**Hand-over note: salt-water rover kit**

I visited a toy firm that supplies a large retail chain. The chain reopens prices every year, so expect to be asked for a few per cent off each time. They want a snap-together, four-wheel-drive rover car kit that runs on salt water, for children of eight and over. Volume is 100,000 kits a year. The aim is 4.50 euros a kit, packed, without tooling.

**It must**
- Take the refill plates they already sell:
  - magnesium, 25 x 20 x 0.5 mm
  - air cathode, 27 x 22 x 0.6 mm
  - each with a 4 mm tab centred 10.5 mm off its midline, reaching 13.3 mm (cathode) and 14.3 mm (magnesium) beyond the plate
- Run at 1.2 V and 0.07 W for 15 minutes (0.25 h) on one wetting, one part salt to five of water.
- Drive all four wheels, forwards and backwards, at 0.12 m/s or more on a hard floor, and climb a 1 in 20 ramp.
- Keep all four wheels down with one of them on a 20 mm block.
- Let a child set the ride height by hand, over at least 6 mm, and hold it while driving.
- Carry a show V8 whose pistons move as it drives and whose banks can be posed by hand. Pistons and wet cell should be visible.
- Fit a display space 145 long, 110 wide and 120 mm high in every pose on a flat shelf, wires included, and weigh no more than 125 g.
- Keep its wheels on under a 50 N pull, and take a 0.5 N m twist by hand between front and rear.
- Go together with one small screwdriver and no glue.

It lives on indoor floors, gets splashed with brine and is rinsed under a tap.

**Our side**

We are a toy moulder. We have no two-shot press, so each moulding is one material. Bench labour is limited to about two minutes a kit; the child does the rest.

# The design

## What 0.07 W has to do

At 1.2 V the cell gives 58 mA. A coreless motor of 4 Ω that runs free at 18,000 rpm on 1.5 V makes 0.8 mV per rad/s. It therefore turns at (1.2 − 0.058 × 4) / 0.0008, about 11,600 rpm, and gives some 0.04 mN m after its own friction.

At the 125 g limit the ramp asks 1.23 N × 0.05 = 0.06 N. I allow as much again for rolling, so 0.12 N. On 48 mm tyres that is 2.9 mN m at the wheels. The speed target asks for at least 48 rpm there, so the reduction may not exceed about 240 to 1.

## Four wheels from one small motor

| Question | Chosen | Alternative | Why it loses |
|---|---|---|---|
| Drive | one motor, one lengthwise propeller shaft | a motor for each axle | two motors must share the 0.07 W, so motor friction is paid for twice, and it costs another motor |
| Uneven floor | front and rear twist about the propeller shaft | rigid frame | a 20 mm block lifts another wheel; 3 mm of tread can't absorb it |
| | | sprung wheel arms | they must yield about 5 mm at 0.3 N a wheel, yet hold a height set by hand |
| Motor's position | upright in a tower | lengthwise | can and shaft are 21 mm long and the gearbox is 10.8 mm deep inside; the car grows from 131 to about 141 mm |
| Reverse | swap the two cell plugs | slide switch | a bought part with more contacts near brine |

The price aim settles much of this: one motor, no differential, no bought bearings, no switch. One arm, one axle cap and one hub serve all four corners.

## The reduction, 182 to 1

An 8-tooth motor pinion drives a 32-tooth crown, which turns the drive lengthwise. Two more 8-to-32 stages follow, in module 0.5 on 10 mm centres. The last pinion drives two wheels at once: the propeller shaft's below and the show engine's above.

At each axle a 10-tooth pinion drives a 24-tooth crown. The crowns lie on opposite sides, so both axles turn the same way. At each wheel, 11 teeth drive 13 in module 1. In all, 4 × 4 × 4 × 2.4 × 13/11 = 182.

| | Needed | Available |
|---|---|---|
| Wheel torque, all four | 2.9 mN m | 0.04 × 182 × 0.9⁵ = 4.3 mN m |
| Wheel speed | 48 rpm | 11,600 / 182 = 64 rpm |

The surplus of 1.4 mN m has to cover the show engine and bearing friction, and the drag of the grease that must seal the shafts before release. Steel shafts run in moulded bores, 0.1 mm larger in the gearbox and 0.2 mm in the axles. Gears that are pressed on mid-shaft go on a swollen, knurled seat against a collar.

## A waist that keeps its gears in mesh

One wheel on a 20 mm block tilts its axle by asin(20/77) = 15°. The rear axle's two shells close round a flanged sleeve on the gearbox, on the propeller shaft's own axis, so the rear crown only rolls round its pinion. Two lugs stop the waist at 20°. There they press on a lever arm of about 6 mm, so at 0.5 N m each lug carries 41 N on 1.8 mm², or 23 MPa. The front axle sits on a like sleeve, keyed fast.

## Arms that a hand can set

Each wheel hangs on a 12 mm arm about its cross shaft, so the gears stay in mesh at any angle. The arm clicks at 15, 60 and 105° below level. Ride height changes by 12 × (sin 105° − sin 15°) = 8.5 mm.

A quarter of the weight puts 3.6 mN m on an arm, and a stalled motor, its drive shared by four wheels, about 7 more. The notches are estimated to hold 33. One jammed wheel could take the whole drive, though, and 3.6 + 4 × 7 = 32 is too near that estimate: the notches must be deepened if a trial arm slips. The click spring is moulded in one with the arm, which is why the arm is polycarbonate.

## A V8 between the front tyres

Eight 6 mm pistons run on a flat crank with a 2.5 mm throw. The banks stand in a V or lie flat. Flat, a piston reaches 17 + 2.5 + 6.9 = 26.4 mm from the middle; the tyres' inner faces stand at 27.5, and their sloping shoulders pass the piston 1.4 mm away. That gap, with 22 mm tyres, sets the car's width at 99 mm.

The crank is one moulding, so the rods clip on it through open ends. The nose hangs on three tie bars, and two of these brace the front axle.

## Cell, plugs and wires

The plates lie flat with the cathode underneath, over a ribbed air space, and wet fabric between them. Each tab bridges an empty sump, so brine can't creep along it to the contact. The cell slides into a holder above the rear axle. Pushing it home starts the car and pulling it out stops it.

A forked contact in each plug pinches one tab. Two 30 AWG leads loop from the tower to the plugs, with slack for the twist and for swapping. Each plug cap nips its lead by 0.2 mm, which spares the solder joint.

## Pieces and how they are made

| Pieces | Material | Process | What it asks of the shape |
|---|---|---|---|
| Gearbox, tower cap, axles and their caps, axle gears, hubs, wheel pins, engine frames, crankshaft, rods, pistons, nose, bars, legs, holder, plug bodies | ABS | injection moulding | walls about 1.2 mm, draft 0.5 to 1°, axles split through their shafts |
| Wheel arms, cylinder blocks, cell tray and cover, plug caps | translucent PC | injection moulding | springs and latches free to bend; shows pistons and cell |
| Gearbox gears, propeller pinions, crowns | acetal | injection moulding | teeth along the mould's pull |
| Treads | TPE | injection moulding | separate rings stretched over 20 hub studs, as we can't mould two materials together |
| Shafts | stainless steel 1.4401 | cold heading; the plain one is cut wire | collars and seats upset from the wire |
| Contacts | phosphor bronze, nickel plated | stamping | one 0.3 mm strip, one bend |
| Separator | fabric | die cutting | rectangle with rounded corners |
| Motor, plates, 2.2 × 6.5 screw | – | bought | – |

At 100,000 kits, 83 mouldings in each justify hardened tools. Pegs that must grip have crush corners 0.2 mm over their holes, so normal moulding scatter still grips.

## Building and servicing it

The bench presses five gears on their shafts and solders two contacts. The tower cap's slot lets the leads through with contacts already on.

The child then:
1. presses the pinion on the motor, fills the front gearbox shell, presses the front propeller pinion on its shaft, closes the box, drives the one screw and fits the cap;
2. closes the axle shells round shafts and sleeves, and presses on the axle caps;
3. builds the engine from the front, and pushes each piston down its bore until its rod clips on;
4. fits legs, holder and plugs;
5. fits arms, axle gears, wheels with their treads on, and wheel pins;
6. stacks and wets the cell, clips its cover shut and slides it in.

The front right and rear left axle gears go on first. They press the crown's hub against the axle wall, so no press force reaches the teeth. In use, only the fabric and plates are renewed, by unlatching the cell cover.

## Check against the brief

| Target | Verdict |
|---|---|
| Customer's plates | met at their nominal sizes, with only 0.1 mm to spare in length; to be tested on their real spread |
| 1.2 V, 0.07 W | calculated as the motor's working point; to be tested with the cell |
| 15 minutes a wetting | to be tested; the fabric's brine decides it |
| 0.12 m/s | 0.16 m/s calculated; to be tested |
| 1 in 20 ramp | 4.3 against 2.9 mN m; to be tested with the engine's friction and the shafts sealed |
| Forwards and backwards | met, by swapping plugs |
| 20 mm block | met with the arms set alike: 15° needed, 20° available. Missed if the raised wheel's arm alone is at its tallest: asin(28.5/77) = 22°, and by more if the diagonally opposite arm is too: 22 + asin(8.5/77) = 28°. The waist's stops must move out beyond that, or the buyer be asked whether arms set alike will do |
| Ride height | range met, 8.5 mm; holding to be tested, also with one wheel jammed |
| Moving, posable, visible V8; visible cell | met as drawn: crank geared to the drive, banks notched at 45° and 90° from upright, blocks and cell cover translucent |
| 145 × 110 × 120 mm | met: 131 long in the low stance, 99 wide (about 105 with the arms set unequally), 91 high at the tower and about 106 over the lead loops in the tallest |
| 125 g | about 105 g estimated; to be weighed |
| 50 N wheel pull | to be tested: the wheel pin is estimated at 60 N, but the axle gear's grip on its shaft lies in the same path and has yet to be worked out, creep included |
| 0.5 N m twist | 23 MPa on the lugs; to be tested |
| One screwdriver, no glue | met; a child's force on the press fits to be tested |
| Brine splashes, rinsing | missed for the whole car: the tower is open at the leads' slot, so only the cell, pulled out, may go under the tap. Before release the tower and gearbox must be sealed at the leads and the seams, with close, grease-packed bores for the slow shafts that leave them, as rubber seals could use up the ramp's surplus. Still to be worked out: a seal round the leads in a slot that their contacts must pass, seams that close without glue, and a close bore at the rear, where the propeller pinion passes through a 6.9 mm one. The shafts are stainless steel, as no cloth reaches them inside the axles and plated ones could rust there. The seals and this steel add cost; to be tested by splashing and rinsing a car and looking inside |
| Two minutes' bench work | to be timed |
| 4.50 euros | not costed; pieces, bench work and packing must be priced before release, with room for the chain's yearly cuts |

Weak spots that remain:
- The spur gears' contact ratio is 1.3, and only 1.1 with all play taken up.
- Play eats into the 1.4 mm between pistons and tyres; how far is still to be added up.
- Nothing is sealed, so the motor must be kept from the tap. That will do for trial cars only, and stays open for release. The model still shows such a car, without the seals and the close, grease-packed bores that release needs.
- Fitting the axle gears in the wrong order loads the crown's teeth, so the child's instructions must number them.

design.py (build123d, millimetres) builds the pieces and their assembly, and ends with product, the parts list, where each made piece names the folder of its shop programs. Its other words: bodies: what moves as one, the first standing still; joins: how the copies of a body hold; joints: a tree, each at 0 in the pose drawn; holds_by: the pair that keeps a setting, or hand, or load; stops: copies that meet at the end of a range; loops: pins that close a linkage; couples: gears, screws, belts and cables; followers: pushed along until they touch; rolls: how it runs on the floor; cables: drawn only; order: each copy with the way it comes from, and how far; show: about six seconds of the product at work; comes_out: pulls right out; along: threaded on before the wire is fixed; pushed: stays until it is moved on; bends: pressed aside as the other moves; limbs: a latch, tab or flap that bends as part of its piece; yearly: how many are made in a year; spec: the ratings, loads, sizes and flows of such a product; drives: what moves each axis; tolerances: datums, sizes and fits that matter, by piece. Part 1 of 3:

FILE: design.py
"""Salt-water 4WD rover kit: a magnesium-air cell, one motor, a twisting waist, four indexed wheel arms and a working mock V8."""

from math import acos, asin, cos, degrees, pi, radians, sin, sqrt, tan

from build123d import *


# x runs to the car's left, y to the rear. Heights named _H are above the propeller shaft.

# Moulding and fits
WALL = 1.2
DRAFT = 1.0
FINE_DRAFT = 0.6  # bores, and walls that guide
CRUSH, CRUSH_LAND = 0.2, 0.2  # a peg's corners over its hole, twice the mould's tolerance, and the width of each
CRUSH_RIB = 0.8  # across a round rib that does the same on a tenon or spigot
SHAFT_GRIP = 0.02  # a shaft over its hub's bore, before it is knurled
HUB_BAND = [-0.05, 0.015]  # the limits of a gear's bore on a knurl
SEAT_GRIP = 0.08  # an axle's split end in its cap
PLAY = 0.2  # a running bore over its shaft
CLOSE_PLAY = 0.1  # the bores that keep the spur gears' centres, and the pivots that a hand sets
FLOAT = 0.15  # end float of a turning piece
LEAD_IN = 0.3
PEG, PEG_L = 2.0, 2.8
SEAT_L = PEG_L + 0.1
SMALL_PEG = 1.5

# Stance
AXLE_Y = 30
ARM_L = 12
ARM_DROP = 15
NOTCHES = 8
STEP = 360 / NOTCHES
MIDDLE_DROP = ARM_DROP + STEP  # an arm has three stances, between stops a notch either side of this one
TYRE_R, TYRE_W = 24, 22
WHEEL_X = 38.5
RIDE = TYRE_R + ARM_L * sin(radians(ARM_DROP))
TWIST = 20

# Gear train: teeth, profile shift, tip radius and root radius; 4 x 4 x 4 x 2.4 x 13/11 = 182 to 1
MODULE, ARM_MODULE, PRESSURE = 0.5, 1.0, radians(20)
MOTOR_PINION = (8, 0.5, 2.6, 1.65)
PINION = (8, 0.65, 2.7, 1.6)
WHEEL = (32, -0.65, 8.3, 7.15)  # contact ratio 1.3 with PINION, and 1.1 with the play of every bore taken up
PROP_PINION = (10, 0.35, 3.1, 2.05)
AXLE_GEAR = (11, 0, 6.4, 4.4)
HUB_GEAR = (13, 0, 7.35, 5.3)
YELLOW_CROWN = (32, 7.8, 8.55)  # teeth, inner and outer radius; its rim clears the plain shaft by 0.65
AXLE_CROWN = (24, 5.9, 6.9)
THINNING = 0.12  # of each tooth, in modules
TIP_ROOM, ROOT_FLARE = 0.15, 0.15
GEAR_W, GEAR_HUB, YELLOW_DISC, CROWN_DISC = 1.8, 4.4, 0.85, 1.0
THIN_SHAFT, SHAFT = 1.5, 2.0
SEAT_SWELL = 1.1  # the seat of a gear that sits mid-shaft, in wire diameters
UPSET, UPSET_L = 0.8, 0.6  # over the wire: the collar that it is pressed against
SQUARE, SQUARE_L = 1.1, 3  # the end that drives the crankshaft

# Gearbox and tower
SPLIT_Y = -1.5
FRONT_DEPTH, REAR_DEPTH = 8.1, 5.1
FACE_Y, BACK_Y = SPLIT_Y - FRONT_DEPTH, SPLIT_Y + REAR_DEPTH
BOX_X, BOX_TOP_H, BOX_LOW_H = 12.5, 35, -10.6
RED_H = MODULE * (PINION[0] + WHEEL[0]) / 2
CRANK_H = 2 * RED_H
BOX_PEGS = [(side * x, h) for side in (1, -1) for x, h in ((9.3, 30.4), (9.7, 5))]
OUTPUT_Y, RED_Y, YELLOW_Y = -7.9, -2.9, -3.7  # front faces of the teeth
TOWER_D, NECK_D, TOWER_CAP_D = 13.4, 11.4, 13.8
SEAM_H, TOP_H = 45.3, 55
MOTOR_D, MOTOR_L, MOTOR_SHAFT, MOTOR_REACH, MOTOR_NOSE = 7, 16, 1.0, 5, 2.5
MOTOR_H, MOTOR_ROOM, MOTOR_GRIP = 32, 16.6, 0.15  # the shelf, the room over it for the longest can, and the can over its two crush ridges
MOTOR_PINION_L, PINION_GRIP = 3.6, 0.05
PINION_SEAT, PINION_BAND = 2.8, [-0.03, 0.03]  # its bore's depth and limits; the bore is blind, so a pinion pushed right home stays clear of the shelf
EAR_X, EAR_H, EAR_D = 14.9, 0.5, 4.6
SCREW_D, SCREW_L, PILOT = 2.2, 6.5, 1.75  # tapping screw ST2.2 and its cored hole
FIN_PITCH, FIN_X, FIN_L = 2.9, 17.2, 9.5

# Sleeves on the gearbox's two faces, which carry the axles
SLEEVE_BORE, SLEEVE_D, SLEEVE_FLANGE, SHOULDER_D, SHOULDER_L = 6.9, 9.8, 13, 16, 1.7
JOURNAL_L, FLANGE_T = 3.0, 1.6
LUG_W, LUG_R = 3.0, 7.6  # two lugs bear a hand's twist of 0.5 N m at 23 MPa

# Axles
DRUM_R, DRUM_X = 8.7, 7.6
AXLE_R, AXLE_X = 5.5, 14.4
BARREL_R = 8.1
SPIGOT_D, SPIGOT_FLATS = 9, (4, 3.7)  # unlike flats, so that a cap goes on one way only
CROWN_BACK = 5.4
PINION_FROM, PINION_TO = 5.2, 8.2  # from the cross shaft
SHELL_PEGS, SHELL_BOSS = [(9.2, 6.6), (-9.2, 6.6), (0, -10.1)], 4.4
DECK_X, DECK_Y, DECK_H = 13.6, 5.6, 9.2
FOOT_X, TENON_W, TENON_L = 11.3, 2, 5  # deep tenons take the moment of a press on the cell's tail
CAP_X, CAP_RIM, INDEX_R, INDEX_W = AXLE_X + 0.1, 1.5, 6.2, 2.8
PIVOT_D, PIVOT_X = 5, 7.4  # an arm's sleeve runs in the axle up to here, so it leans 0.6 degrees at most
STOP_HALF = 15  # half the angle of the cap's stop
# An arm holds 33 mN m or more each way; weight and a stalled motor put 10 on it. A push toward the curved spring's root helps to lift
# the nub and a pull digs it in, so one flank is steep and the other shallow.
NOTCH_DEPTH, NUB_TIP, STEEP, SHALLOW = 0.55, 0.5, 45, 24

# Wheel arms and wheels
ARM_X = CAP_X + CAP_RIM + INDEX_W + FLOAT
ARM_R, ARM_DEPTH = 9.8, 7.2
THRUST_D, THRUST_L = 4, 0.3  # only this boss of the arm can touch the axle gear
ARM_GEAR_X = ARM_X + WALL + THRUST_L + FLOAT
ARM_GEAR_W, ARM_FLANGE = 3.0, 0.9
GEAR_SEAT, GEAR_VENT = 3.1, 1.2  # an axle gear's bore ends in a shoulder that stops on the shaft's point, so it can't clamp the arm
CROSS_L = 2 * (ARM_GEAR_X + GEAR_SEAT)
SPRING_T, SPRING_ARC, SPRING_GAP, CROWN_L = 1.6, 68, 0.3, 2.7
STUB_D, STUB_X, STUB_PAD = 5.5, 34.4, 1  # the pad spreads a hand's push on the wheel into the arm's floor
PIN_D, PIN_HEAD, HEAD_T, PIN_SHANK = 2.5, 6.4, 3, 5.9
PIN_SEAT = PIN_SHANK + 0.3  # a wheel pin's four corners hold about 60 N
RIM_R, RIM_HALF, DISH_R, DISH_Z = 20.9, 7.6, 14.5, -11.2
BARS = 20
STUD_L, STUD_W, STUD_HIGH = 2.8, 1.3, 1.6
LIP_R = 18.6

# Engine; u runs across a bank and r up its cylinders
ENGINE_Y = -31.5
BANK = 45
BLOCK_L, BLOCK_U, BLOCK_FOOT, DECK_R = 35, 7, 8.6, 22.7
CYLINDERS, PITCH, STAGGER = 4, 7.5, 0.9
THROWS = [PITCH * (k - (CYLINDERS - 1) / 2) for k in range(CYLINDERS)]
PISTON_D, PISTON_TOP, PISTON_SKIRT, PISTON_RING = 6, 6.9, 2.8, 4.6
LINER_FOOT = 11.5
THROW, ROD_L, ROD_W, BIG_END, SMALL_END, POCKET_X = 2.5, 17, 1.6, 5.2, 3.6, 1.95  # a flat bank's pistons clear the tyres by 1.4
CRANK_PIN, WRIST_PIN, ROD_MOUTH = 3, 1.6, 2.7  # a rod's open end clips on its pin and strains 1%
PIN_L, WEB_T, COLLAR, CRANK_FLOAT = 3.7, 1.8, 1.0, 0.3
FRAME_T, FRAME_TOP = 4.2, DECK_R + 0.3
BLOCK_PEGS = [(side * 5.1, r) for side in (1, -1) for r in (12, 20.5)]
TRUNNION_D, RING_D = 6.4, 9.4
DETENT_R, DETENT_D, DETENT_LIFT, TONGUE_L, TONGUE_T = 9.25, 2.2, 0.4, 6.5, 0.9
NIB = 1.4  # a nib with 45 degree flanks under the detent's pin holds 20 mN m or more, against a bank's 0.8
RAMP = 30  # leaving the V digs the nib in, so that notch's outer flank is shallow
NOSE_Y, NOSE_T, ARM_TIP = -58.4, 5, 2.7
NOSE_BACK = NOSE_Y + NOSE_T
BAR_R, TOP_BAR_R, BAR_T, SIDE_BAR_W, TOP_BAR_W, BAR_EDGE = 18, 16.5, 2.4, 3.6, 5, 0.6
BAR_X, BAR_H = BAR_R * cos(radians(30)), CRANK_H - BAR_R / 2
BRACE_DROP = BAR_H / cos(radians(30))
BRACE_X = BAR_X - BAR_H * tan(radians(30))
BRACE_SEAT = 7.4  # ahead of the front cross shaft

# Cell holder, plugs and cell
LEGS_FRONT, LEGS_BACK = 25.5, 31.5
HOLDER_FRONT, BULKHEAD_Y, HOLDER_REAR, VISOR_Y = 20, 26.5, 48, 14.5
HOLDER_WALL = 1.4
FLOOR_H, EAVE_H, ROOF_H = 23.4, 35.4, 37.7
FLOOR_X, EAVE_X, ROOF_X = 20.7, 23.4, 8
RIDGE_X, RIDGE_H = 4, 40.8
HANGER_X, HANGER_H, STRUT_H = 14.2, FLOOR_H - 2.4, FLOOR_H - 8
LEGS_X, LEDGE_X, LEDGE_T, RAIL_T = 16.4, 17.7, 1.6, 1.7  # the holder's rails hook under a ledge on each leg
BOLT_YS, BOLT_H, BOLT_X = (28, 44.3), 32.1, 25
PLUG_X, PLUG_H, PLUG_Y = 10.5, 30.4, 11
PLUG_D, PLUG_L, PLUG_BORE = 10.6, 12.4, 8.2
PLUG_SPIGOT, PLUG_FLAT, PLUG_REACH = 8.2, 3.5, 3.3  # a plug is free after 3.3 of the 4 that it has behind the gearbox
LEAD_D, LEAD_Y = 0.8, 16
LEAD_NIP = 0.2  # a plug cap's tongue squeezes the lead's sleeve this far, which spares the solder joint
CELL_Y = 36
CELL_X, CELL_L, TRAY_DEPTH = 14.8, 24.5, 5.2
CELL_NOSE = BULKHEAD_Y + WALL + 0.02 - CELL_Y  # a dry nose ahead of the plates makes the guide 20 long
SKID_PLAY = 0.1  # over and under the cell
CLIP_X, CLIP_T, CLIP_CATCH, CLIP_FOOT, CLIP_TOP = 2.6, 1.2, 0.5, -2.5, 0.5  # two clips strain 0.9% and hold the cell with 4 N
CATHODE_T, FABRIC_T, ANODE_T = 0.6, 0.8, 0.5
SQUEEZE = 0.25  # the shut cover presses the anode this far into the fabric
STACK = (CATHODE_T + FABRIC_T - SQUEEZE + ANODE_T) / 2  # half the three layers
PLATE_X, PLATE_FROM, PLATE_TO = CELL_X - WALL - 0.1, WALL + 0.1, CELL_L - WALL - 0.1
TAB_W, TAB_L, ANODE_INSET, PLATE_CORNER = 4, 12, 1, 0.5
LATCH_W, LATCH_HOOK, HOOK_Z, TRAY_PARTING = 4, 0.55, -2.7, -0.5  # a latch catches by 0.4 and strains under 2%
CONTACT_T, CONTACT_W, CONTACT_L, CONTACT_FOOT, CONTACT_BEND = 0.3, 4.2, 10.2, 3.1, 0.9
CONTACT_PINCH = 0.15  # each tine is drawn this far into its tab; the fork centres itself and pinches with 0.75 N

ADD, CUT = Mode.ADD, Mode.SUBTRACT
UP, DOWN = (0, 0, 1), (0, 0, -1)
RIB_IN = (CRUSH_RIB - CRUSH) / 2  # from a socket's wall to a crush rib's axis


# Features that many pieces share

def at(x, y, z, way=UP):
    return Plane((x, y, z), z_dir=way)


def level(z, down=False):
    """A sketch plane at height z; facing down, it keeps y and mirrors x."""
    return Plane((0, 0, z), x_dir=(-1, 0, 0), z_dir=DOWN) if down else Plane.XY.offset(z)


def polar(r, angle):
    return r * cos(radians(angle)), r * sin(radians(angle))


def both_sides(half):
    """The corners of an outline that is symmetric about x = 0."""
    return [*half, *((-x, y) for x, y in reversed(half) if x)]


def outline(corners, radius=0):
    with BuildSketch() as sketch:
        Polygon(*corners, align=None)
        if radius:
            fillet(sketch.vertices(), radius)
    return sketch.sketch


def oblong(x0, x1, y0, y1, radius=0):
    return outline([(x0, y0), (x1, y0), (x1, y1), (x0, y1)], radius)


def flatted(d, flat, turns=(90,)):
    """A circle with key flats."""
    with BuildSketch() as sketch:
        Circle(d / 2)
        for turn in turns:
            with Locations(polar(flat + d / 2, turn)):
                Rectangle(d, d, rotation=turn, mode=CUT)
    return sketch.sketch


def sector(inner, outer, start, end):
    with BuildSketch() as sketch:
        with BuildLine():
            for r in (inner, outer):
                CenterArc((0, 0), r, start, end - start)
            for angle in (start, end):
                Line(polar(inner, angle), polar(outer, angle))
        make_face()
    return sketch.sketch


def raised(plane, sketch, depth, slope=0, mode=ADD):
    """Extrudes a sketch from a plane; with a slope in degrees it narrows as it goes."""
    solids = [Solid.extrude(face, (0, 0, depth)) for face in sketch.faces()]
    if slope:
        solids = [s.draft([f for f in s.faces() if f.bounding_box().size.Z > depth / 2], Plane.XY, slope) for s in solids]
    add([s.moved(plane.location) for s in solids], mode=mode)


def turned(plane, profile, mode=ADD, arc=360):
    """Revolves (radius, height) corners about the plane's normal."""
    with BuildSketch(Plane(plane.origin, x_dir=plane.x_dir, z_dir=-plane.y_dir)) as section:
        Polygon(*profile, align=None)
    revolve(section.sketch, Axis(plane.origin, plane.z_dir), arc, mode=mode)


def post(plane, d, length, slope=0, mode=ADD):
    turned(plane, [(0, 0), (d / 2, 0), (d / 2 - length * tan(radians(slope)), length), (0, length)], mode)


def peg(plane, d, length=PEG_L):
    turned(plane, [(0, 0), (d / 2, 0), (d / 2, length - LEAD_IN), (d / 2 - LEAD_IN * 0.7, length), (0, length)])


def crush_peg(plane, hole, length=PEG_L, corners=4, lead_in=LEAD_IN):
    """A peg with flats that clear its round hole; only the corners between them grip, and they flatten as it goes in."""
    r, step = (hole + CRUSH) / 2, 360 / corners
    flat = r * cos(pi / corners - asin(CRUSH_LAND / 2 / r))
    with BuildPart(mode=Mode.PRIVATE) as pin:
        raised(plane, flatted(2 * r, flat, [step * (k + 0.5) for k in range(corners)]), length)
        turned(plane, [(r + 0.1, length - 1.4 * lead_in), (r + 0.1, length), (r - 0.25, length)], CUT)
    add(pin.part)


def socket(plane, d, depth=SEAT_L, slope=0):
    foot = d / 2 - (depth - LEAD_IN) * tan(radians(slope))
    turned(plane, [(0, 0), (d / 2 + LEAD_IN * 0.7, 0), (d / 2, LEAD_IN), (foot, depth), (0, depth)], CUT)


def crush_ribs(plane, spots, length):
    """Round ribs along the plane's normal, with pointed ends; each is given by its axis."""
    for x, y in spots:
        turned(Plane(plane.location * Pos(x, y)), [(0, 0), (CRUSH_RIB / 2, 0), (CRUSH_RIB / 2, length - 0.8), (0.1, length), (0, length)])


def mock_screw(plane, d, length, turn):
    """A moulded, slotted cheese head."""
    turned(plane, [(0, 0), (d / 2, 0), (d / 2 - 0.08, length - 0.5), (d / 2 - 0.6, length), (0, length)])
    raised(Plane(plane.offset(length - 0.45).location * Rot(0, 0, turn)), oblong(-d * 0.3, d * 0.3, -0.4, 0.4), 0.45, mode=CUT)


def half_tooth(gear, r, module):
    """Half the angle that an involute tooth spans at radius r."""
    teeth, shift = gear[:2]
    base = module * teeth / 2 * cos(PRESSURE)
    roll = acos(base / max(r, base))
    return (pi / 2 + 2 * shift * tan(PRESSURE) - THINNING) / teeth + tan(PRESSURE) - PRESSURE - tan(roll) + roll


def toothed(gear, module=MODULE, turn=0, flare=0):
    """A spur gear's outline, with a tooth at the angle turn; flare widens each side of a tooth's root."""
    teeth, _, tip, root = gear
    foot = max(root, module * teeth / 2 * cos(PRESSURE))
    flank = [(r, degrees(half_tooth(gear, r, module))) for r in (foot, 0.6 * foot + 0.4 * tip, tip)]
    edges, step, wide, narrow = [], 360 / teeth, flank[0][1], flank[2][1]
    flared = wide + degrees(flare / root)
    for angle in (turn + k * step for k in range(teeth)):
        for side in (-1, 1):
            edges.append(Edge.make_three_point_arc(*(polar(r, angle + side * half) for r, half in flank)))
            if foot > root:
                edges.append(Edge.make_line(polar(root, angle + side * flared), polar(foot, angle + side * wide)))
        edges.append(Edge.make_line(polar(tip, angle - narrow), polar(tip, angle + narrow)))
        edges.append(Edge.make_line(polar(root, angle + flared), polar(root, angle + step - flared)))
    return Face(Wire(edges))


def crown_root(pinion):
    """From a pinion's axis to the face on which the crown's teeth stand."""
    return pinion[2] + TIP_ROOM


def crown_teeth(plane, crown, pinion):
    """Face teeth on a plane, with a gap on its x and y axes; their flanks flatten outward to roll with the pinion."""
    teeth, inner, outer = crown
    root, high = crown_root(pinion), pinion[2] - pinion[3]
    ends = []
    for r in (inner, outer):
        rolling = r * pinion[0] / teeth
        lean = tan(acos(MODULE * pinion[0] / 2 * cos(PRESSURE) / rolling))
        half = rolling * (pi / pinion[0] - half_tooth(pinion, rolling, MODULE)) - THINNING * MODULE
        foot, top = min(half + (root - rolling) * lean, pi * r / teeth - 0.16), half - (rolling - root + high) * lean
        ends.append(Wire.make_polygon([(r, -foot, 0), (r, foot, 0), (r, top, high), (r, -top, high)]))
    tooth = Solid.make_loft(ends, ruled=True)
    add([tooth.moved(plane.location * Rot(0, 0, (k + 0.5) * 360 / teeth)) for k in range(teeth)])


# Motor, gears and shafts

def make_motor_can():
    with BuildPart() as can:
        turned(level(0), [(0, -MOTOR_L), (MOTOR_D / 2, -MOTOR_L), (MOTOR_D / 2, -0.4), (MOTOR_D / 2 - 0.4, 0), (MOTOR_NOSE / 2, 0), (MOTOR_NOSE / 2, 0.5), (0, 0.5)])
        post(at(0, 0, 0.5, DOWN), MOTOR_SHAFT + 0.06, MOTOR_L - 2, mode=CUT)
    return can.part


def make_motor_shaft():
    with BuildPart() as shaft:
        post(at(0, 0, MOTOR_REACH, DOWN), MOTOR_SHAFT, MOTOR_REACH + MOTOR_L - 3)
        chamfer(shaft.edges().group_by(Axis.Z)[-1], 0.1)
    return shaft.part


def make_screw():
    with BuildPart() as screw:
        turned(level(0), [(0, -SCREW_L), (0.2, -SCREW_L), (SCREW_D / 2, -4.74), (SCREW_D / 2, 0), (2.1, 0), (2.1, 1.06), (1.4, 1.83), (0, 1.83)])
        with BuildSketch(level(1.83)):
            Rectangle(2.2, 0.5)
            Rectangle(0.5, 2.2)
        extrude(amount=-1, mode=CUT)
    return screw.part


def make_motor_pinion():
    with BuildPart() as gear:
        raised(level(0), toothed(MOTOR_PINION), MOTOR_PINION_L)
        socket(level(0), MOTOR_SHAFT - PINION_GRIP, PINION_SEAT)
    return gear.part


YELLOW_FACE = SPLIT_Y + crown_root(MOTOR_PINION) - YELLOW_Y
YELLOW_BACK = BACK_Y - WALL - FLOAT - YELLOW_Y - YELLOW_FACE
YELLOW_R = YELLOW_CROWN[2] + 0.05


def make_yellow_gear():
    with BuildPart() as gear:
        turned(level(0), [(0, 0), (YELLOW_R, 0), (YELLOW_R, -YELLOW_DISC), (2.2, -YELLOW_DISC), (2, -YELLOW_BACK), (0, -YELLOW_BACK)])
        crown_teeth(level(0), YELLOW_CROWN, MOTOR_PINION)
        raised(level(0), toothed(PINION), YELLOW_FACE)
        socket(level(-YELLOW_BACK), THIN_SHAFT + CLOSE_PLAY, YELLOW_BACK + YELLOW_FACE)
    return gear.part


RED_L = RED_Y + GEAR_W - (FACE_Y + WALL + FLOAT)


def make_red_gear():
    with BuildPart() as gear:
        raised(level(0), toothed(WHEEL, turn=180 / WHEEL[0], flare=ROOT_FLARE), GEAR_W)
        raised(level(GEAR_W), toothed(PINION), RED_L - GEAR_W)
        socket(level(0), THIN_SHAFT + CLOSE_PLAY, RED_L)
    return gear.part


OUTPUT_NOSE, OUTPUT_TAIL = OUTPUT_Y - (FACE_Y + WALL + FLOAT), YELLOW_Y - FLOAT - UPSET_L - OUTPUT_Y


def output_gear(shaft):
    with BuildPart() as gear:
        raised(level(0), toothed(WHEEL, turn=180 / WHEEL[0], flare=ROOT_FLARE), GEAR_W)
        post(level(-OUTPUT_NOSE), GEAR_HUB, OUTPUT_NOSE + OUTPUT_TAIL)
        socket(level(OUTPUT_TAIL, True), shaft * SEAT_SWELL - SHAFT_GRIP, OUTPUT_NOSE + OUTPUT_TAIL)
    return gear.part


def make_crank_gear():
    return output_gear(THIN_SHAFT)


def make_propeller_gear():
    return output_gear(SHAFT)


def make_propeller_pinion():
    with BuildPart() as gear:
        raised(level(0), toothed(PROP_PINION), PINION_TO - PINION_FROM)
        socket(level(0), SHAFT - SHAFT_GRIP, PINION_TO - PINION_FROM)
    return gear.part


CROWN_HUB, CROWN_TAIL = 2.0, CROWN_BACK - crown_root(PROP_PINION)


def make_crown_gear():
    with BuildPart() as gear:
        rim, hub = AXLE_CROWN[2] + 0.1, GEAR_HUB / 2
        turned(level(0), [(0, CROWN_HUB), (hub, CROWN_HUB), (hub, 0), (rim, 0), (rim, -CROWN_DISC), (hub, -CROWN_DISC), (hub, -CROWN_TAIL), (0, -CROWN_TAIL)])
        crown_teeth(level(0), AXLE_CROWN, PROP_PINION)
        socket(level(CROWN_HUB, True), SHAFT * SEAT_SWELL - SHAFT_GRIP, CROWN_TAIL + CROWN_HUB)
    return gear.part


def make_axle_gear():
    with BuildPart() as gear:
        post(level(0), 2 * AXLE_GEAR[2] + 0.2, ARM_FLANGE, DRAFT)
        raised(level(ARM_FLANGE), toothed(AXLE_GEAR, ARM_MODULE), ARM_GEAR_W)
        top = ARM_FLANGE + ARM_GEAR_W
        turned(level(top), [(5.3, 0), (6.6, 0), (6.6, -1.1)], CUT)  # the teeth slide into mesh
        turned(level(0), [(2.2, 0), (3.4, 0), (3.3, 2.6), (2.3, 2.6)], CUT)
        bore = SHAFT - SHAFT_GRIP
        socket(level(0), bore, GEAR_SEAT - LEAD_IN)
        turned(level(GEAR_SEAT), [(0, -LEAD_IN), (bore / 2, -LEAD_IN), (SHAFT / 2 - LEAD_IN, 0), (0, 0)], CUT)
        post(level(GEAR_SEAT), GEAR_VENT, top - GEAR_SEAT, mode=CUT)
    return gear.part


def shaft_profile(d, length, seat=None):
    """A pointed shaft, as (radius, height) corners. A gear comes on from z = 0, clears the end's knurl, and stops on its seat against the collar."""
    r, swollen, middle = d / 2, d * SEAT_SWELL / 2, []
    if seat:
        start, end = seat
        middle = [(r, start + 0.1), (swollen, start + 0.4), (swollen, end), (r + UPSET / 2, end), (r + UPSET / 2, end + UPSET_L), (r, end + UPSET_L)]
    return [(0, 0), (r - LEAD_IN, 0), (r, LEAD_IN), *middle, (r, length - LEAD_IN), (r - LEAD_IN, length), (0, length)]


def steel_shaft(d, length, seat=None):
    # The knurls under the hubs stand 0.05 over the wire and pass every bearing; they are not drawn
    with BuildPart() as shaft:
        turned(level(0), shaft_profile(d, length, seat))
    return shaft.part


BOSS_PROUD, TRUNNION_L = 1.7, FRAME_T + 0.1
PLAIN_FROM, SHAFTS_TO = FACE_Y - BOSS_PROUD + 1, BACK_Y + BOSS_PROUD - 1.1
CRANK_SHAFT_FROM = FACE_Y - TRUNNION_L - SQUARE_L
PROP_L = 2 * (AXLE_Y - PINION_FROM)
CRANK_SEAT = (OUTPUT_Y - OUTPUT_NOSE - CRANK_SHAFT_FROM, OUTPUT_Y + OUTPUT_TAIL - CRANK_SHAFT_FROM)
PROP_SEAT = (PROP_L / 2 + OUTPUT_Y - OUTPUT_NOSE, PROP_L / 2 + OUTPUT_Y + OUTPUT_TAIL)
CROWN_SEAT = (CROSS_L / 2 - CROWN_BACK, CROSS_L / 2 - CROWN_BACK + CROWN_TAIL + CROWN_HUB)


def make_plain_shaft():
    return steel_shaft(THIN_SHAFT, SHAFTS_TO - PLAIN_FROM)


def make_crank_drive_shaft():
    with BuildPart() as shaft:
        add(steel_shaft(THIN_SHAFT, SHAFTS_TO - CRANK_SHAFT_FROM, CRANK_SEAT))
        with BuildSketch():
            Circle(THIN_SHAFT)
            Rectangle(SQUARE, SQUARE, mode=CUT)
        extrude(amount=SQUARE_L, mode=CUT)
    return shaft.part


def make_propeller_shaft():
    return steel_shaft(SHAFT, PROP_L, PROP_SEAT)


def make_cross_shaft():
    return steel_shaft(SHAFT, CROSS_L, CROWN_SEAT)


# Gearbox; each shell stands on its rim, with the tower along y

TOWER_AXIS = Plane((0, 0, 0), x_dir=(-1, 0, 0), z_dir=(0, 1, 0))
MOTOR_TOP_H = MOTOR_H + MOTOR_L
MOTOR_ROOF = MOTOR_H + MOTOR_ROOM
NECK_H, CAP_PEG, CAP_PEG_X, LEAD_WAY = MOTOR_ROOF + 1.3, 1.7, 3.9, 4.8


def gearbox_outline(inset=0):
    with BuildSketch() as sketch:
        Polygon(*both_sides([(6.3, BOX_LOW_H), (BOX_X, -4), (BOX_X, BOX_TOP_H)]), align=None)
        fillet(sketch.vertices(), 3.6)
        if inset:
            offset(amount=-inset)
    return sketch.sketch


def gearbox_shell(depth, twist):
    """What both shells share: box, half tower with the motor's cradle, peg bosses, and a flanged sleeve whose lugs meet their stops face to face at twist."""
    inner, top, tower, neck, can = depth - WALL, NECK_H, TOWER_D / 2, NECK_D / 2, (MOTOR_D + PLAY) / 2
    grip = (MOTOR_D - MOTOR_GRIP) / 2
    lower, upper = ([(can, h - 0.35), (grip, h - 0.1), (grip, h + 0.1), (can, h + 0.35)] for h in (BOX_TOP_H - 0.7, SEAM_H - 0.8))  # crush ridges that grip the can
    with BuildPart() as shell:
        raised(level(0), gearbox_outline(), depth, DRAFT)
        chamfer(shell.edges().group_by(Axis.Z)[-1], 0.6)
        turned(TOWER_AXIS, [(0, BOX_TOP_H - WALL), (tower, BOX_TOP_H - WALL + 0.3), (tower, SEAM_H - 0.1), (neck - 0.05, SEAM_H - 0.05),
                            (neck - 0.05, SEAM_H + PEG_L), (neck - 0.25, top - 0.1), (0, top)], arc=180)
        raised(level(0), gearbox_outline(WALL), inner, DRAFT, CUT)  # the room and the motor's cradle
        turned(TOWER_AXIS, [(0, BOX_TOP_H - 2), (can, BOX_TOP_H - 2), *lower, (can, BOX_TOP_H + 0.2), (tower - WALL, BOX_TOP_H + 0.4), (tower - WALL, SEAM_H - 1.6),
                            (can, SEAM_H - 1.4), *upper, (can, SEAM_H - 0.2), (neck - WALL, SEAM_H), (neck - WALL, MOTOR_ROOF), (LEAD_WAY / 2, MOTOR_ROOF + 0.1),
                            (LEAD_WAY / 2, TOP_H), (0, TOP_H)], CUT, 180)
        crush_peg(at(CAP_PEG_X, top - 0.1, 0, (0, 1, 0)), CAP_PEG)
        raised(level(inner, True), oblong(-4.6, 4.6, MOTOR_H - WALL, MOTOR_H + 0.07), inner, FINE_DRAFT)  # the shelf that the can stands on
        turned(TOWER_AXIS, [(0, MOTOR_H - 2), (MOTOR_NOSE / 2 + 0.2, MOTOR_H - 2), (MOTOR_NOSE / 2 + 0.2, MOTOR_H + 0.5), (0, MOTOR_H + 0.5)], CUT, 180)
        for x, h in BOX_PEGS:
            post(at(x, h, inner, DOWN), 4.2, inner, FINE_DRAFT)
        flange, lug_root = depth + SHOULDER_L + JOURNAL_L, LUG_W / 2 + LUG_R * tan(radians(twist))
        post(level(depth), SHOULDER_D, SHOULDER_L, DRAFT)
        post(level(depth + SHOULDER_L), SLEEVE_D, JOURNAL_L)
        post(level(flange), SLEEVE_FLANGE, FLANGE_T, DRAFT)
        raised(level(flange), outline(both_sides([(LUG_W / 2, -LUG_R), *([(lug_root, 0)] if twist else []), (LUG_W / 2, LUG_R)])), FLANGE_T)
        post(level(inner), SHOULDER_D - 2.8, SHOULDER_L - 0.2, DRAFT, CUT)
        post(at(0, RED_H, depth), 3.9, BOSS_PROUD)
    return shell.part


LUG_DEPTH, LUG_HALF = 5.5, 2.3
BEARING_FROM = FRONT_DEPTH - WALL + 0.25


def make_gearbox_front():
    inner = FRONT_DEPTH - WALL
    with BuildPart() as shell:
        add(gearbox_shell(FRONT_DEPTH, 0))
        for side in (1, -1):  # lugs for the side bars, and the ears
            post(at(side * BAR_X, BAR_H, FRONT_DEPTH - LUG_DEPTH), 2 * LUG_HALF, LUG_DEPTH, DRAFT)
            raised(level(FRONT_DEPTH - LUG_DEPTH), oblong(side * (BOX_X - 0.8), side * (BAR_X - 0.6), BAR_H - 1.8, BAR_H + 1.8), LUG_DEPTH - 0.6, DRAFT)
            socket(at(side * BAR_X, BAR_H, FRONT_DEPTH, DOWN), PEG)
            post(at(side * (BAR_X - 0.5), BAR_H, FRONT_DEPTH - LUG_DEPTH), 2.4, 1.7, mode=CUT)
            with BuildSketch():
                with Locations((side * EAR_X, EAR_H)):
                    Circle(EAR_D / 2)
                with Locations((side * (BOX_X - 0.6 + EAR_X) / 2, EAR_H)):
                    Rectangle(EAR_X - BOX_X + 0.6, EAR_D)
            extrude(amount=WALL)
        post(at(EAR_X, EAR_H, 0), SCREW_D + 0.2, WALL, mode=CUT)
        crush_peg(at(-EAR_X, EAR_H, 0, DOWN), PILOT)
        seat = FRONT_DEPTH - SEAT_L - 0.9
        raised(level(seat + 0.5), oblong(-2.5, 2.5, BOX_TOP_H - 0.7, CRANK_H + TOP_BAR_R + 2), FRONT_DEPTH - seat - 0.5, DRAFT)  # for the top bar
        raised(level(seat - 0.2), oblong(-2.4, 2.4, BOX_TOP_H + 0.3, CRANK_H + TOP_BAR_R + 1.9), 0.7)
        socket(at(0, CRANK_H + TOP_BAR_R, FRONT_DEPTH, DOWN), PEG)
        turned(at(0, CRANK_H, FRONT_DEPTH), [(0, 0), (TRUNNION_D / 2, 0), (TRUNNION_D / 2 - 0.04, TRUNNION_L - LEAD_IN), (TRUNNION_D / 2 - LEAD_IN, TRUNNION_L), (0, TRUNNION_L)])
        socket(at(0, CRANK_H, inner), THIN_SHAFT + CLOSE_PLAY + 0.1, WALL + TRUNNION_L, FINE_DRAFT)  # its narrow end is the bearing
        post(level(FRONT_DEPTH + SHOULDER_L + JOURNAL_L + FLANGE_T, True), SLEEVE_BORE, JOURNAL_L + FLANGE_T, FINE_DRAFT, CUT)
        post(level(BEARING_FROM), GEAR_HUB, SHOULDER_L)  # the propeller shaft's bearing, right beside its gear
        socket(level(BEARING_FROM), SHAFT + CLOSE_PLAY, FRONT_DEPTH + SHOULDER_L - BEARING_FROM)
        socket(at(0, RED_H, inner), THIN_SHAFT - SHAFT_GRIP, SPLIT_Y - PLAIN_FROM - inner)  # blind in both shells, so a loose shaft stays put
        for x, h in BOX_PEGS:
            socket(at(x, h, 0), PEG)
            post(at(x, h, SEAT_L), 1.6, inner - SEAT_L - 0.6, FINE_DRAFT, CUT)
    return shell.part


def make_gearbox_rear():
    inner = REAR_DEPTH - WALL
    with BuildPart() as shell:
        add(gearbox_shell(REAR_DEPTH, TWIST))
        socket(level(inner + SHOULDER_L - 0.2), SLEEVE_BORE, WALL + SHOULDER_L + JOURNAL_L + FLANGE_T, FINE_DRAFT)  # the pinion passes through
        post(at(0, CRANK_H, REAR_DEPTH), 3.9, BOSS_PROUD)
        turned(at(0, CRANK_H, inner), [(2, 0), (YELLOW_R + 0.4, 0), (YELLOW_R + 0.2, 0.25), (2.2, 0.25)], CUT)  # only the yellow gear's hub bears on this wall
        for h in (RED_H, CRANK_H):
            socket(at(0, h, inner), THIN_SHAFT + CLOSE_PLAY, SHAFTS_TO + 0.1 - SPLIT_Y - inner)
        raised(level(inner, True), oblong(-1.6, 1.6, RED_H - 2.6, RED_H - 1.3), BACK_Y - WALL - RED_Y - GEAR_W - FLOAT, DRAFT)  # holds the red gear forward
        for x, h in BOX_PEGS:
            crush_peg(at(x, h, 0, DOWN), PEG)
            post(at(x, h, REAR_DEPTH, DOWN), 1.8, inner, DRAFT, CUT)
        for side in (1, -1):  # finned wings beside the waist
            root = side * (BOX_X - 0.9)
            for k in (1, 0, -1, -2):
                h = EAR_H + k * FIN_PITCH
                raised(level(0), oblong(root if k > -2 else side * 10.4, side * FIN_X, h - 0.65, h + 0.65), FIN_L, FINE_DRAFT)
            raised(level(0), oblong(root, side * (EAR_X + 0.2), EAR_H - 2 * FIN_PITCH, EAR_H + FIN_PITCH), WALL)
            raised(level(0), oblong(side * (BOX_X - 0.7), side * (BOX_X + 0.7), EAR_H - 2 * FIN_PITCH - 0.3, EAR_H + FIN_PITCH + 0.3), FIN_L - 0.5, FINE_DRAFT)
            post(at(side * EAR_X, EAR_H, 0), EAR_D + 0.4, 7.2, FINE_DRAFT)
            raised(Plane.XZ.offset(-6), outline([(side * (FIN_X + 0.2), FIN_L - 2.4), (side * (FIN_X + 0.2), FIN_L + 0.1), (side * (FIN_X - 2.3), FIN_L + 0.1)]), 13, mode=CUT)
            socket(at(side * EAR_X, EAR_H, 0), PILOT, SCREW_L - WALL + 0.7)
    return shell.part


def make_tower_cap():
    high, outer, bore = TOP_H - SEAM_H, TOWER_CAP_D / 2, NECK_D / 2
    with BuildPart() as cap:
        turned(level(0), [(bore + 0.25, 0), (outer - 0.25, 0), (outer, 0.3), (outer - 0.15, high - 1.1), (outer - 1.2, high), (0, high),
                          (0, high - WALL), (bore - 0.12, high - WALL), (bore, SEAT_L), (bore, LEAD_IN)])
        for side in (1, -1):  # a socket for each shell's peg
            post(at(side * CAP_PEG_X, 0, high - WALL, DOWN), 3.9, TOP_H - WALL - NECK_H, FINE_DRAFT)
            socket(at(side * CAP_PEG_X, 0, NECK_H - SEAM_H), CAP_PEG)
        with BuildSketch(level(high)):
            SlotOverall(5.6, 3.7, rotation=90)  # the leads pass with their contacts on
        extrude(amount=-WALL, mode=CUT)
    return cap.part


# Axles; each shell lies about its cross shaft, with y toward the gearbox

CROSS_AXIS = Plane((0, 0, 0), x_dir=(0, 1, 0), z_dir=(1, 0, 0))
FRONT_MOUTH, REAR_MOUTH = AXLE_Y + FACE_Y - SHOULDER_L, AXLE_Y - BACK_Y - SHOULDER_L
SIDE_BOSS_Y, SIDE_BOSS_X = 12.2, 10.6


def spigot(grip=0, turn=0):
    """The keyed end of an axle; turn points to the arm's middle stance."""
    with BuildSketch() as end:
        add(flatted(SPIGOT_D + grip, SPIGOT_FLATS[0] + grip / 2, (turn,)))
        with Locations(polar(SPIGOT_FLATS[1] + (grip + SPIGOT_D) / 2, turn + 180)):
            Rectangle(SPIGOT_D, SPIGOT_D, rotation=turn, mode=CUT)
    return end.sketch


def pivot_r(x, play=0):
    """The radius of an arm's drafted sleeve, or of its bearing, x from the car's middle."""
    return (PIVOT_D + play) / 2 - (ARM_X - x) * tan(radians(FINE_DRAFT))


def axle_shell(rear, upper):
    mouth, tube = (REAR_MOUTH, 7) if rear else (FRONT_MOUTH, 5.2)
    play, twist = (PLAY, radians(TWIST)) if rear else (0, 0)  # the rear axle turns on its sleeve, the front one is keyed to it
    flange = mouth - JOURNAL_L - FLANGE_T
    wall, room, bore, lean = flange - 0.1 - WALL, DRUM_R - WALL, (SHAFT + PLAY) / 2, 0.15
    way = UP if upper else DOWN
    with BuildPart() as shell:
        half = [(AXLE_R - 0.3, AXLE_X), (AXLE_R, AXLE_X - 0.4), (AXLE_R, DRUM_X), (DRUM_R - 1.6, DRUM_X - 0.9), (DRUM_R - 0.5, 5.2), (DRUM_R, 3.6)]
        turned(CROSS_AXIS, [(0, AXLE_X + lean), *half, *((r, -x) for r, x in reversed(half)), (0, -AXLE_X - lean)])
        turned(TOWER_AXIS, [(0, 3), (tube, 3), (tube, wall - 1.2), (BARREL_R, wall - 0.2), (BARREL_R, mouth - 0.7), (BARREL_R - 0.5, mouth - 0.2), (0, mouth)])
        for side in (1, -1):
            end = Plane((side * AXLE_X, 0, 0), x_dir=(0, 1, 0), z_dir=(side, 0, 0))
            raised(end, spigot(SEAT_GRIP, 180 + side * MIDDLE_DROP), PEG_L)
            turned(end, [(0, PEG_L), (SPIGOT_D / 2 - 0.3, PEG_L - lean), (SPIGOT_D / 2 + 0.1, PEG_L - 0.6), (SPIGOT_D / 2 + 0.1, PEG_L + 0.1), (0, PEG_L + 0.1)], CUT)
            if rear:
                post(at(0, SIDE_BOSS_Y, 0, (side, 0, 0)), 4.8, SIDE_BOSS_X)
                post(at(side * SIDE_BOSS_X, SIDE_BOSS_Y, 0, (-side, 0, 0)), 2.6, 2.5, mode=CUT)
            else:
                post(at(side * BRACE_X, 0, 0, (0, -1, 0)), 4.6, BRACE_SEAT)
        ribs, rib_r, half_w = ((wall - 2.6, mouth - 2.6), BARREL_R + 0.7, 0.55) if rear else ((wall - 4.1, wall - 2.1), tube + 1.1, 0.52)
        for y in ribs:  # two ribs round the neck
            turned(TOWER_AXIS, [(0, y - half_w - 0.3), (rib_r, y - half_w), (rib_r, y + half_w), (0, y + half_w + 0.3)])
        split(bisect_by=Plane.XY, keep=Keep.TOP if upper else Keep.BOTTOM)
        for x, y in SHELL_PEGS:
            post(at(x, y, 0, way), SHELL_BOSS, SEAT_L)
        if rear and upper:  # the deck that the legs stand on
            raised(level(0), oblong(-DECK_X, DECK_X, -DECK_Y - 0.3, DECK_Y + 0.3, 1), DECK_H, DRAFT)
        # two bearings for each arm's sleeve, and rooms for the crown, the pinion and the gearbox's sleeve, with a shaft bearing behind each gear
        tip, inner, outer, mouth_x = PIVOT_X - 0.4, PIVOT_X + 1.4, AXLE_X - WALL, AXLE_X + PEG_L - 0.4
        half = [(pivot_r(mouth_x, CLOSE_PLAY) + 0.2, AXLE_X + 4), (pivot_r(mouth_x, CLOSE_PLAY) + 0.2, mouth_x + LEAD_IN), *((pivot_r(x, CLOSE_PLAY), x) for x in (mouth_x, outer)),
                (AXLE_R - WALL, outer - lean), (AXLE_R - WALL, inner + 0.5), (pivot_r(inner) + 0.3, inner + LEAD_IN), *((pivot_r(x, CLOSE_PLAY), x) for x in (inner, tip)), (bore, tip - 0.1),
                (bore, CROWN_BACK + FLOAT), (room - 1.4, CROWN_BACK), (room - 0.2, 4.5), (room, 3.4)]
        turned(CROSS_AXIS, [(0, AXLE_X + 4), *half, *((r, -x) for r, x in reversed(half)), (0, -AXLE_X - 4)], CUT)
        seat = PINION_TO + FLOAT
        turned(TOWER_AXIS, [(0, 3), (3.7, 3), (3.7, seat - 0.05), (bore, seat + 0.05), (bore, seat + WALL), (tube - WALL, seat + WALL + lean), (tube - WALL, wall - lean), (SHAFT, wall),
                            (SHAFT, flange - 0.05), (SLEEVE_FLANGE / 2 + 0.3, flange - play / 2), (SLEEVE_FLANGE / 2 + 0.3, flange + FLANGE_T + play / 4),
                            ((SLEEVE_D + play) / 2, flange + FLANGE_T + play / 4 + 0.05), ((SLEEVE_D + play) / 2, mouth + 1), (0, mouth + 1)], CUT)
        reach = LUG_W / 2 * cos(twist) + LUG_R * sin(twist) + 0.02
        raised(level(3 if upper else -3, not upper), oblong(-reach, reach, flange - 0.1, flange + FLANGE_T + 0.1), BARREL_R, mode=CUT)  # the window for a lug
        for x, y in SHELL_PEGS:
            if upper:
                crush_peg(at(x, y, 0, DOWN), PEG)
            else:
                socket(at(x, y, 0, DOWN), PEG)
        for side in (1, -1):
            if not rear:
                socket(at(side * BRACE_X, -BRACE_SEAT, 0, (0, 1, 0)), PEG + PLAY, 4)
            elif upper:
                mortise = (side * FOOT_X - TENON_W / 2, side * FOOT_X + TENON_W / 2, AXLE_Y - LEGS_BACK, AXLE_Y - LEGS_FRONT)
                raised(level(DECK_H - TENON_L - 0.2), oblong(*mortise), TENON_L + 0.2, -FINE_DRAFT, CUT)
                raised(level(DECK_H, True), oblong(side * (CROWN_BACK + 1.3), side * inner, -4.7, 4.7, 0.4), TENON_L - 0.3, DRAFT, CUT)  # coring
    return shell.part


def make_front_axle_top():
    return axle_shell(rear=False, upper=True)


def make_front_axle_bottom():
    return axle_shell(rear=False, upper=False)


def make_rear_axle_top():
    return axle_shell(rear=True, upper=True)


def make_rear_axle_bottom():
    return axle_shell(rear=True, upper=False)


def nub(play=0):
    """The detent's tooth on the -x side, or with play its notch."""
    tip, rise = INDEX_R - NOTCH_DEPTH - play, NOTCH_DEPTH + 0.2
    half, back, front = (degrees(length / INDEX_R) for length in (NUB_TIP / 2 + play, rise / tan(radians(SHALLOW)), rise / tan(radians(STEEP))))
    corners = [(tip + rise + 0.4, -half - back), (tip + rise, -half - back), (tip, -half), (tip, half), (tip + rise, half + front), (tip + rise + 0.4, half + front)]
    return outline([polar(r, 180 + angle) for r, angle in corners])


COLLAR_R = INDEX_R + 0.1
STOP_R = COLLAR_R + SPRING_T


def make_axle_cap():
    top = CAP_RIM + INDEX_W
    with BuildPart() as cap:
        post(level(0), 2 * INDEX_R + 1.2, CAP_RIM, DRAFT)
        raised(level(0), sector(INDEX_R - 1, STOP_R + 0.1, -STOP_HALF - 3, STOP_HALF + 3), CAP_RIM)
        with BuildSketch(level(CAP_RIM)):
            Circle(INDEX_R)
            add([nub(0.02).rotate(Axis.Z, k * STEP) for k in range(-2, 3)], mode=CUT)
        extrude(amount=INDEX_W)
        raised(level(CAP_RIM), sector(INDEX_R - 1, STOP_R, -STOP_HALF, STOP_HALF), INDEX_W - 0.2)  # the stop that keeps a wheel off the flat engine and off its neighbour
        raised(level(0), spigot(), PEG_L, mode=CUT)
        socket(level(top, True), PIVOT_D + 2 * PLAY, top - PEG_L)
    return cap.part


# Wheel arms and wheels; z points outward

STUB_L, PIVOT_L = STUB_X - ARM_X, ARM_X - PIVOT_X
SPRING_WINDOW = (INDEX_R - NOTCH_DEPTH - 0.5, COLLAR_R + SPRING_T + 0.6, 180 - SPRING_ARC, 200)


def make_wheel_arm():
    stub, spring = STUB_L, COLLAR_R + SPRING_T
    with BuildPart() as arm:
        with BuildSketch(mode=Mode.PRIVATE) as rim:
            with Locations((-ARM_L / 2, 0)):
                SlotCenterToCenter(ARM_L, 2 * ARM_R)
        with BuildSketch(mode=Mode.PRIVATE) as room:
            with Locations((-ARM_L / 2, 0)):
                SlotCenterToCenter(ARM_L, 2 * (ARM_R - 1.1))
        raised(level(ARM_DEPTH, True), rim.sketch, ARM_DEPTH, DRAFT)
        chamfer(arm.edges().group_by(Axis.Z)[0], 0.5)
        raised(level(ARM_DEPTH, True), room.sketch, ARM_DEPTH - WALL, DRAFT, CUT)
        turned(at(ARM_L, 0, WALL), [(0, 0), (5.8, 0), (4.2, STUB_PAD), (0, STUB_PAD)])
        turned(at(ARM_L, 0, 0), [(0, 0), (STUB_D / 2, 0), (STUB_D / 2 - stub * tan(radians(FINE_DRAFT)), stub - LEAD_IN), (STUB_D / 2 - 0.35, stub), (0, stub)])
        socket(at(ARM_L, 0, stub, DOWN), PIN_D, PIN_SEAT)
        post(at(ARM_L, 0, 0), PIN_D + 0.6, stub - PIN_SEAT, FINE_DRAFT, CUT)
        post(level(WALL), THRUST_D, THRUST_L)
        turned(level(0), [(0, 0), (PIVOT_D / 2, 0), (pivot_r(PIVOT_X + LEAD_IN), LEAD_IN - PIVOT_L), (pivot_r(PIVOT_X) - 0.2, -PIVOT_L), (0, -PIVOT_L)])
        socket(level(-PIVOT_L), SHAFT + 2 * PLAY + 0.06, PIVOT_L + WALL + THRUST_L, FINE_DRAFT)  # its narrow end is the cross shaft's outer bearing
        raised(level(0), sector(*SPRING_WINDOW), WALL, mode=CUT)
        free = STEP + STOP_HALF + 0.15
        for start, end in ((free, 180 - SPRING_ARC), (-free - 35, -free), (-147, -123)):  # lugs round the cap; two meet its stop, and the first carries the spring
            raised(level(-CROWN_L), sector(COLLAR_R, spring, start, end), CROWN_L)
        raised(level(-CROWN_L), sector(COLLAR_R, spring, 180 - SPRING_ARC, 190), CROWN_L - SPRING_GAP)
        raised(level(-CROWN_L), nub(), CROWN_L - SPRING_GAP)
    return arm.part


HUB_NOSE = ARM_X + WALL + STUB_PAD + FLOAT - WHEEL_X
HUB_TEETH = ARM_GEAR_X + ARM_FLANGE + 0.3 - WHEEL_X
HUB_END = STUB_X - FLOAT - WHEEL_X


def make_hub():
    flange = HUB_GEAR[2] + 0.2
    with BuildPart() as hub:
        turned(level(0), [(DISH_R, DISH_Z), (DISH_R + 1.4, DISH_Z), (RIM_R - 0.15, -RIM_HALF + 0.4), (RIM_R, 0), (RIM_R - 0.15, RIM_HALF), (RIM_R - 1.15, RIM_HALF),
                          (RIM_R - 1.35, -RIM_HALF + 1.2), (DISH_R + 1, DISH_Z + 1.2), (DISH_R, DISH_Z + 1.2)])
        for k in range(3):  # three double spokes
            spoke = Plane.XY.offset(DISH_Z).rotated((0, 0, 120 * k))
            with BuildPart(mode=Mode.PRIVATE) as ribs:
                for side in (1, -1):
                    raised(spoke, oblong(2.9, DISH_R + 0.6, side * 0.55, side * 1.7), 5.6, FINE_DRAFT)
                turned(level(DISH_Z), [(3.6, 5.7), (DISH_R + 1, 1.25), (DISH_R + 1, 5.7)], CUT)
            add(ribs.part)
            raised(spoke, oblong(3, DISH_R + 0.5, -0.6, 0.6), WALL)
        post(level(DISH_Z, True), 2 * flange, DISH_Z - HUB_TEETH - ARM_GEAR_W, DRAFT)
        post(level(DISH_Z), 7.5, HUB_END - DISH_Z, DRAFT)
        raised(level(HUB_TEETH), toothed(HUB_GEAR, ARM_MODULE, 180 / HUB_GEAR[0] + 180), ARM_GEAR_W)
        turned(level(HUB_TEETH), [(6.3, 0), (7.6, 0), (7.6, 1.1)], CUT)  # the teeth slide into mesh
        post(level(HUB_TEETH, True), 7.6, HUB_TEETH - HUB_NOSE, DRAFT)
        turned(level(HUB_TEETH), [(3.8, 0), (4.5, 0), (4.45, 1.6), (3.85, 1.6)], CUT)
        socket(level(HUB_NOSE), STUB_D + PLAY - 0.03, HUB_END - HUB_NOSE, FINE_DRAFT)
        with BuildSketch(level(-STUD_W / 2)):
            with PolarLocations(RIM_R + STUD_HIGH / 2 - 0.25, BARS):
                Rectangle(STUD_HIGH + 0.5, STUD_L)
        extrude(amount=STUD_W)
    return hub.part


TREAD_FLOOR, POCKET_FROM, POCKET_TO = 22.1, 3, 9.5

def make_tread():
    edge, step = TYRE_W / 2, 360 / BARS
    with BuildPart() as tread:
        with BuildSketch(Plane.XZ):
            with BuildLine():
                ThreePointArc((TYRE_R - 0.9, -7.6), (TYRE_R, 0), (TYRE_R - 0.9, 7.6))
                Polyline((TYRE_R - 0.9, 7.6), (LIP_R + 1, edge), (LIP_R, edge), (RIM_R - 0.9, RIM_HALF + 0.1), (RIM_R, RIM_HALF + 0.05),
                         (RIM_R, -RIM_HALF + 0.35), (RIM_R - 0.9, -RIM_HALF - 0.3), (LIP_R, -edge), (LIP_R + 1, -edge), (TYRE_R - 0.9, -7.6))
            make_face()
        revolve(axis=Axis.Z)
        slit = outline([(18, -12), (25, -12), (25, 12), (18, 12), (18, RIM_HALF + 0.6), (TREAD_FLOOR - 0.3, RIM_HALF + 0.6), (TREAD_FLOOR, 0), (TREAD_FLOOR - 0.3, -0.6 - RIM_HALF), (18, -RIM_HALF - 0.6)])
        with BuildPart(mode=Mode.PRIVATE) as gaps:  # what each bar loses: the slit beside it, its stud's window, and a groove out to each shoulder
            raised(Plane.XZ.offset(-0.5).rotated((0, 0, 7)), slit, 1)
            raised(Plane.YZ.offset(RIM_R - 0.5), oblong(-STUD_L / 2, STUD_L / 2, -STUD_W / 2, STUD_W / 2), 1.6)
            raised(Plane.YZ.offset(TREAD_FLOOR - 0.3), oblong(-STUD_L / 2 - 0.2, 2.7, -1.05, 1.05), 3)
            for side in (1, -1):
                raised(Plane.YZ.offset(TREAD_FLOOR - 0.2), oblong(-2, 0.6, side * POCKET_FROM, side * POCKET_TO), 3)
        add([gap.rotate(Axis.Z, k * step) for k in range(BARS) for gap in gaps.solids()], mode=CUT)
    return tread.part


def make_wheel_pin():
    """A cupped head under z = 0, and a shank with crush corners that is pressed into the stub."""
    with BuildPart() as pin:
        turned(level(0), [(0, 0), (PIN_HEAD / 2, 0), (PIN_HEAD / 2 - 0.05, 0.4 - HEAD_T), (PIN_HEAD / 2 - 0.45, -HEAD_T), (0, -HEAD_T)])
        turned(level(0), [(1.4, 0), (2.15, 0), (2.1, -1.6), (1.45, -1.6)], CUT)
        crush_peg(level(0), PIN_D, PIN_SHANK)
    return pin.part


# Engine

def make_piston_pin_half():
    return piston_half(pegged=True)


def make_piston_socket_half():
    return piston_half(pegged=False)


def piston_half(pegged):
    """Half a piston along y, on its split face; the wrist pin is on z."""
    r, gap, stud = PISTON_D / 2, (ROD_W + PLAY) / 2, PISTON_TOP - 2.1
    ring = [(r, PISTON_RING - 0.3), (r - 0.25, PISTON_RING - 0.15), (r - 0.25, PISTON_RING + 0.15), (r, PISTON_RING + 0.3)]
    with BuildPart() as half:
        turned(TOWER_AXIS, [(0, -PISTON_SKIRT), (r - LEAD_IN, -PISTON_SKIRT), (r, LEAD_IN - PISTON_SKIRT), *ring, (r, PISTON_TOP - 0.4), (r - 0.4, PISTON_TOP), (0, PISTON_TOP)], arc=180)
        raised(level(0), oblong(-POCKET_X, POCKET_X, -PISTON_SKIRT - 1, 2.6, 0.9), gap, mode=CUT)
        if pegged:
            post(at(0, 0, gap, DOWN), WRIST_PIN, 2 * gap)
            peg(at(0, 0, -gap, DOWN), WRIST_PIN, 1.6)
            crush_peg(at(0, stud, 0, DOWN), SMALL_PEG, 1.7)
        else:
            socket(at(0, 0, gap), WRIST_PIN + 0.04, r)
            socket(at(0, stud, 0), SMALL_PEG, 1.8)
    return half.part


def make_rod():
    with BuildPart() as rod:
        with BuildSketch():
            Polygon(*both_sides([(1.1, 0), (0.85, ROD_L)]), align=None)
            Circle(BIG_END / 2)
            Circle((CRANK_PIN + PLAY) / 2, mode=CUT)
            Polygon(*both_sides([(ROD_MOUTH / 2 + 0.7, -BIG_END / 2), (ROD_MOUTH / 2, -1.2), (ROD_MOUTH / 2, 0)]), align=None, mode=CUT)
            with Locations((0, ROD_L)):
                Circle(SMALL_END / 2)
                Circle((WRIST_PIN + PLAY) / 2, mode=CUT)
        extrude(amount=ROD_W / 2, both=True)
    return rod.part


WEB_R, JOURNAL_D, JOURNAL_REACH = 2.4, 3, 3.2
PINS = [THROW * (-1) ** k for k in range(CYLINDERS)]
NOSE_TRUNNION = ENGINE_Y - BLOCK_L / 2 - 0.2 - NOSE_BACK
CRANK_FRONT, CRANK_BACK = NOSE_BACK + NOSE_TRUNNION + CRANK_FLOAT - ENGINE_Y, FACE_Y - TRUNNION_L - CRANK_FLOAT - ENGINE_Y


def across(x, y):
    """A plane on a line along y."""
    return Plane((x, y, 0), x_dir=(1, 0, 0), z_dir=(0, 1, 0))


def make_crankshaft():
    """A flat crank along y, in one piece. Its square socket slips on the drive shaft."""
    reach = PIN_L / 2 + COLLAR
    with BuildPart() as crank:
        for x, y in zip(PINS, THROWS):
            post(across(x, y - reach), CRANK_PIN, 2 * reach)
            for start in (y - reach, y + PIN_L / 2):
                post(across(x, start), CRANK_PIN + 0.9, COLLAR)
        for k, (x0, x1) in enumerate(zip([0, *PINS], [*PINS, 0])):
            with BuildSketch(mode=Mode.PRIVATE) as web:
                with Locations(((x0 + x1) / 2, 0)):
                    SlotCenterToCenter(abs(x1 - x0), 2 * WEB_R)
            raised(across(0, THROWS[0] - reach - WEB_T + k * PITCH), web.sketch, WEB_T)
        turned(across(0, CRANK_FRONT), [(0, -JOURNAL_REACH), (JOURNAL_D / 2 - LEAD_IN, -JOURNAL_REACH), (JOURNAL_D / 2, LEAD_IN - JOURNAL_REACH), (JOURNAL_D / 2, 0), (0, 0)])
        post(across(0, CRANK_FRONT), GEAR_HUB, THROWS[0] - reach - WEB_T - CRANK_FRONT)
        hub = THROWS[-1] + PIN_L / 2 + 0.4
        post(across(0, hub), GEAR_HUB, CRANK_BACK - hub)
        half = (SQUARE + CLOSE_PLAY) / 2
        raised(across(0, CRANK_BACK - SQUARE_L), oblong(-half, half, -half, half), SQUARE_L, mode=CUT)
        turned(across(0, CRANK_BACK), [(0, 0), (half + 0.5, 0), (half - 0.1, -0.6), (0, -0.6)], CUT)
    return crank.part


DECK_U = BLOCK_U - 1.5
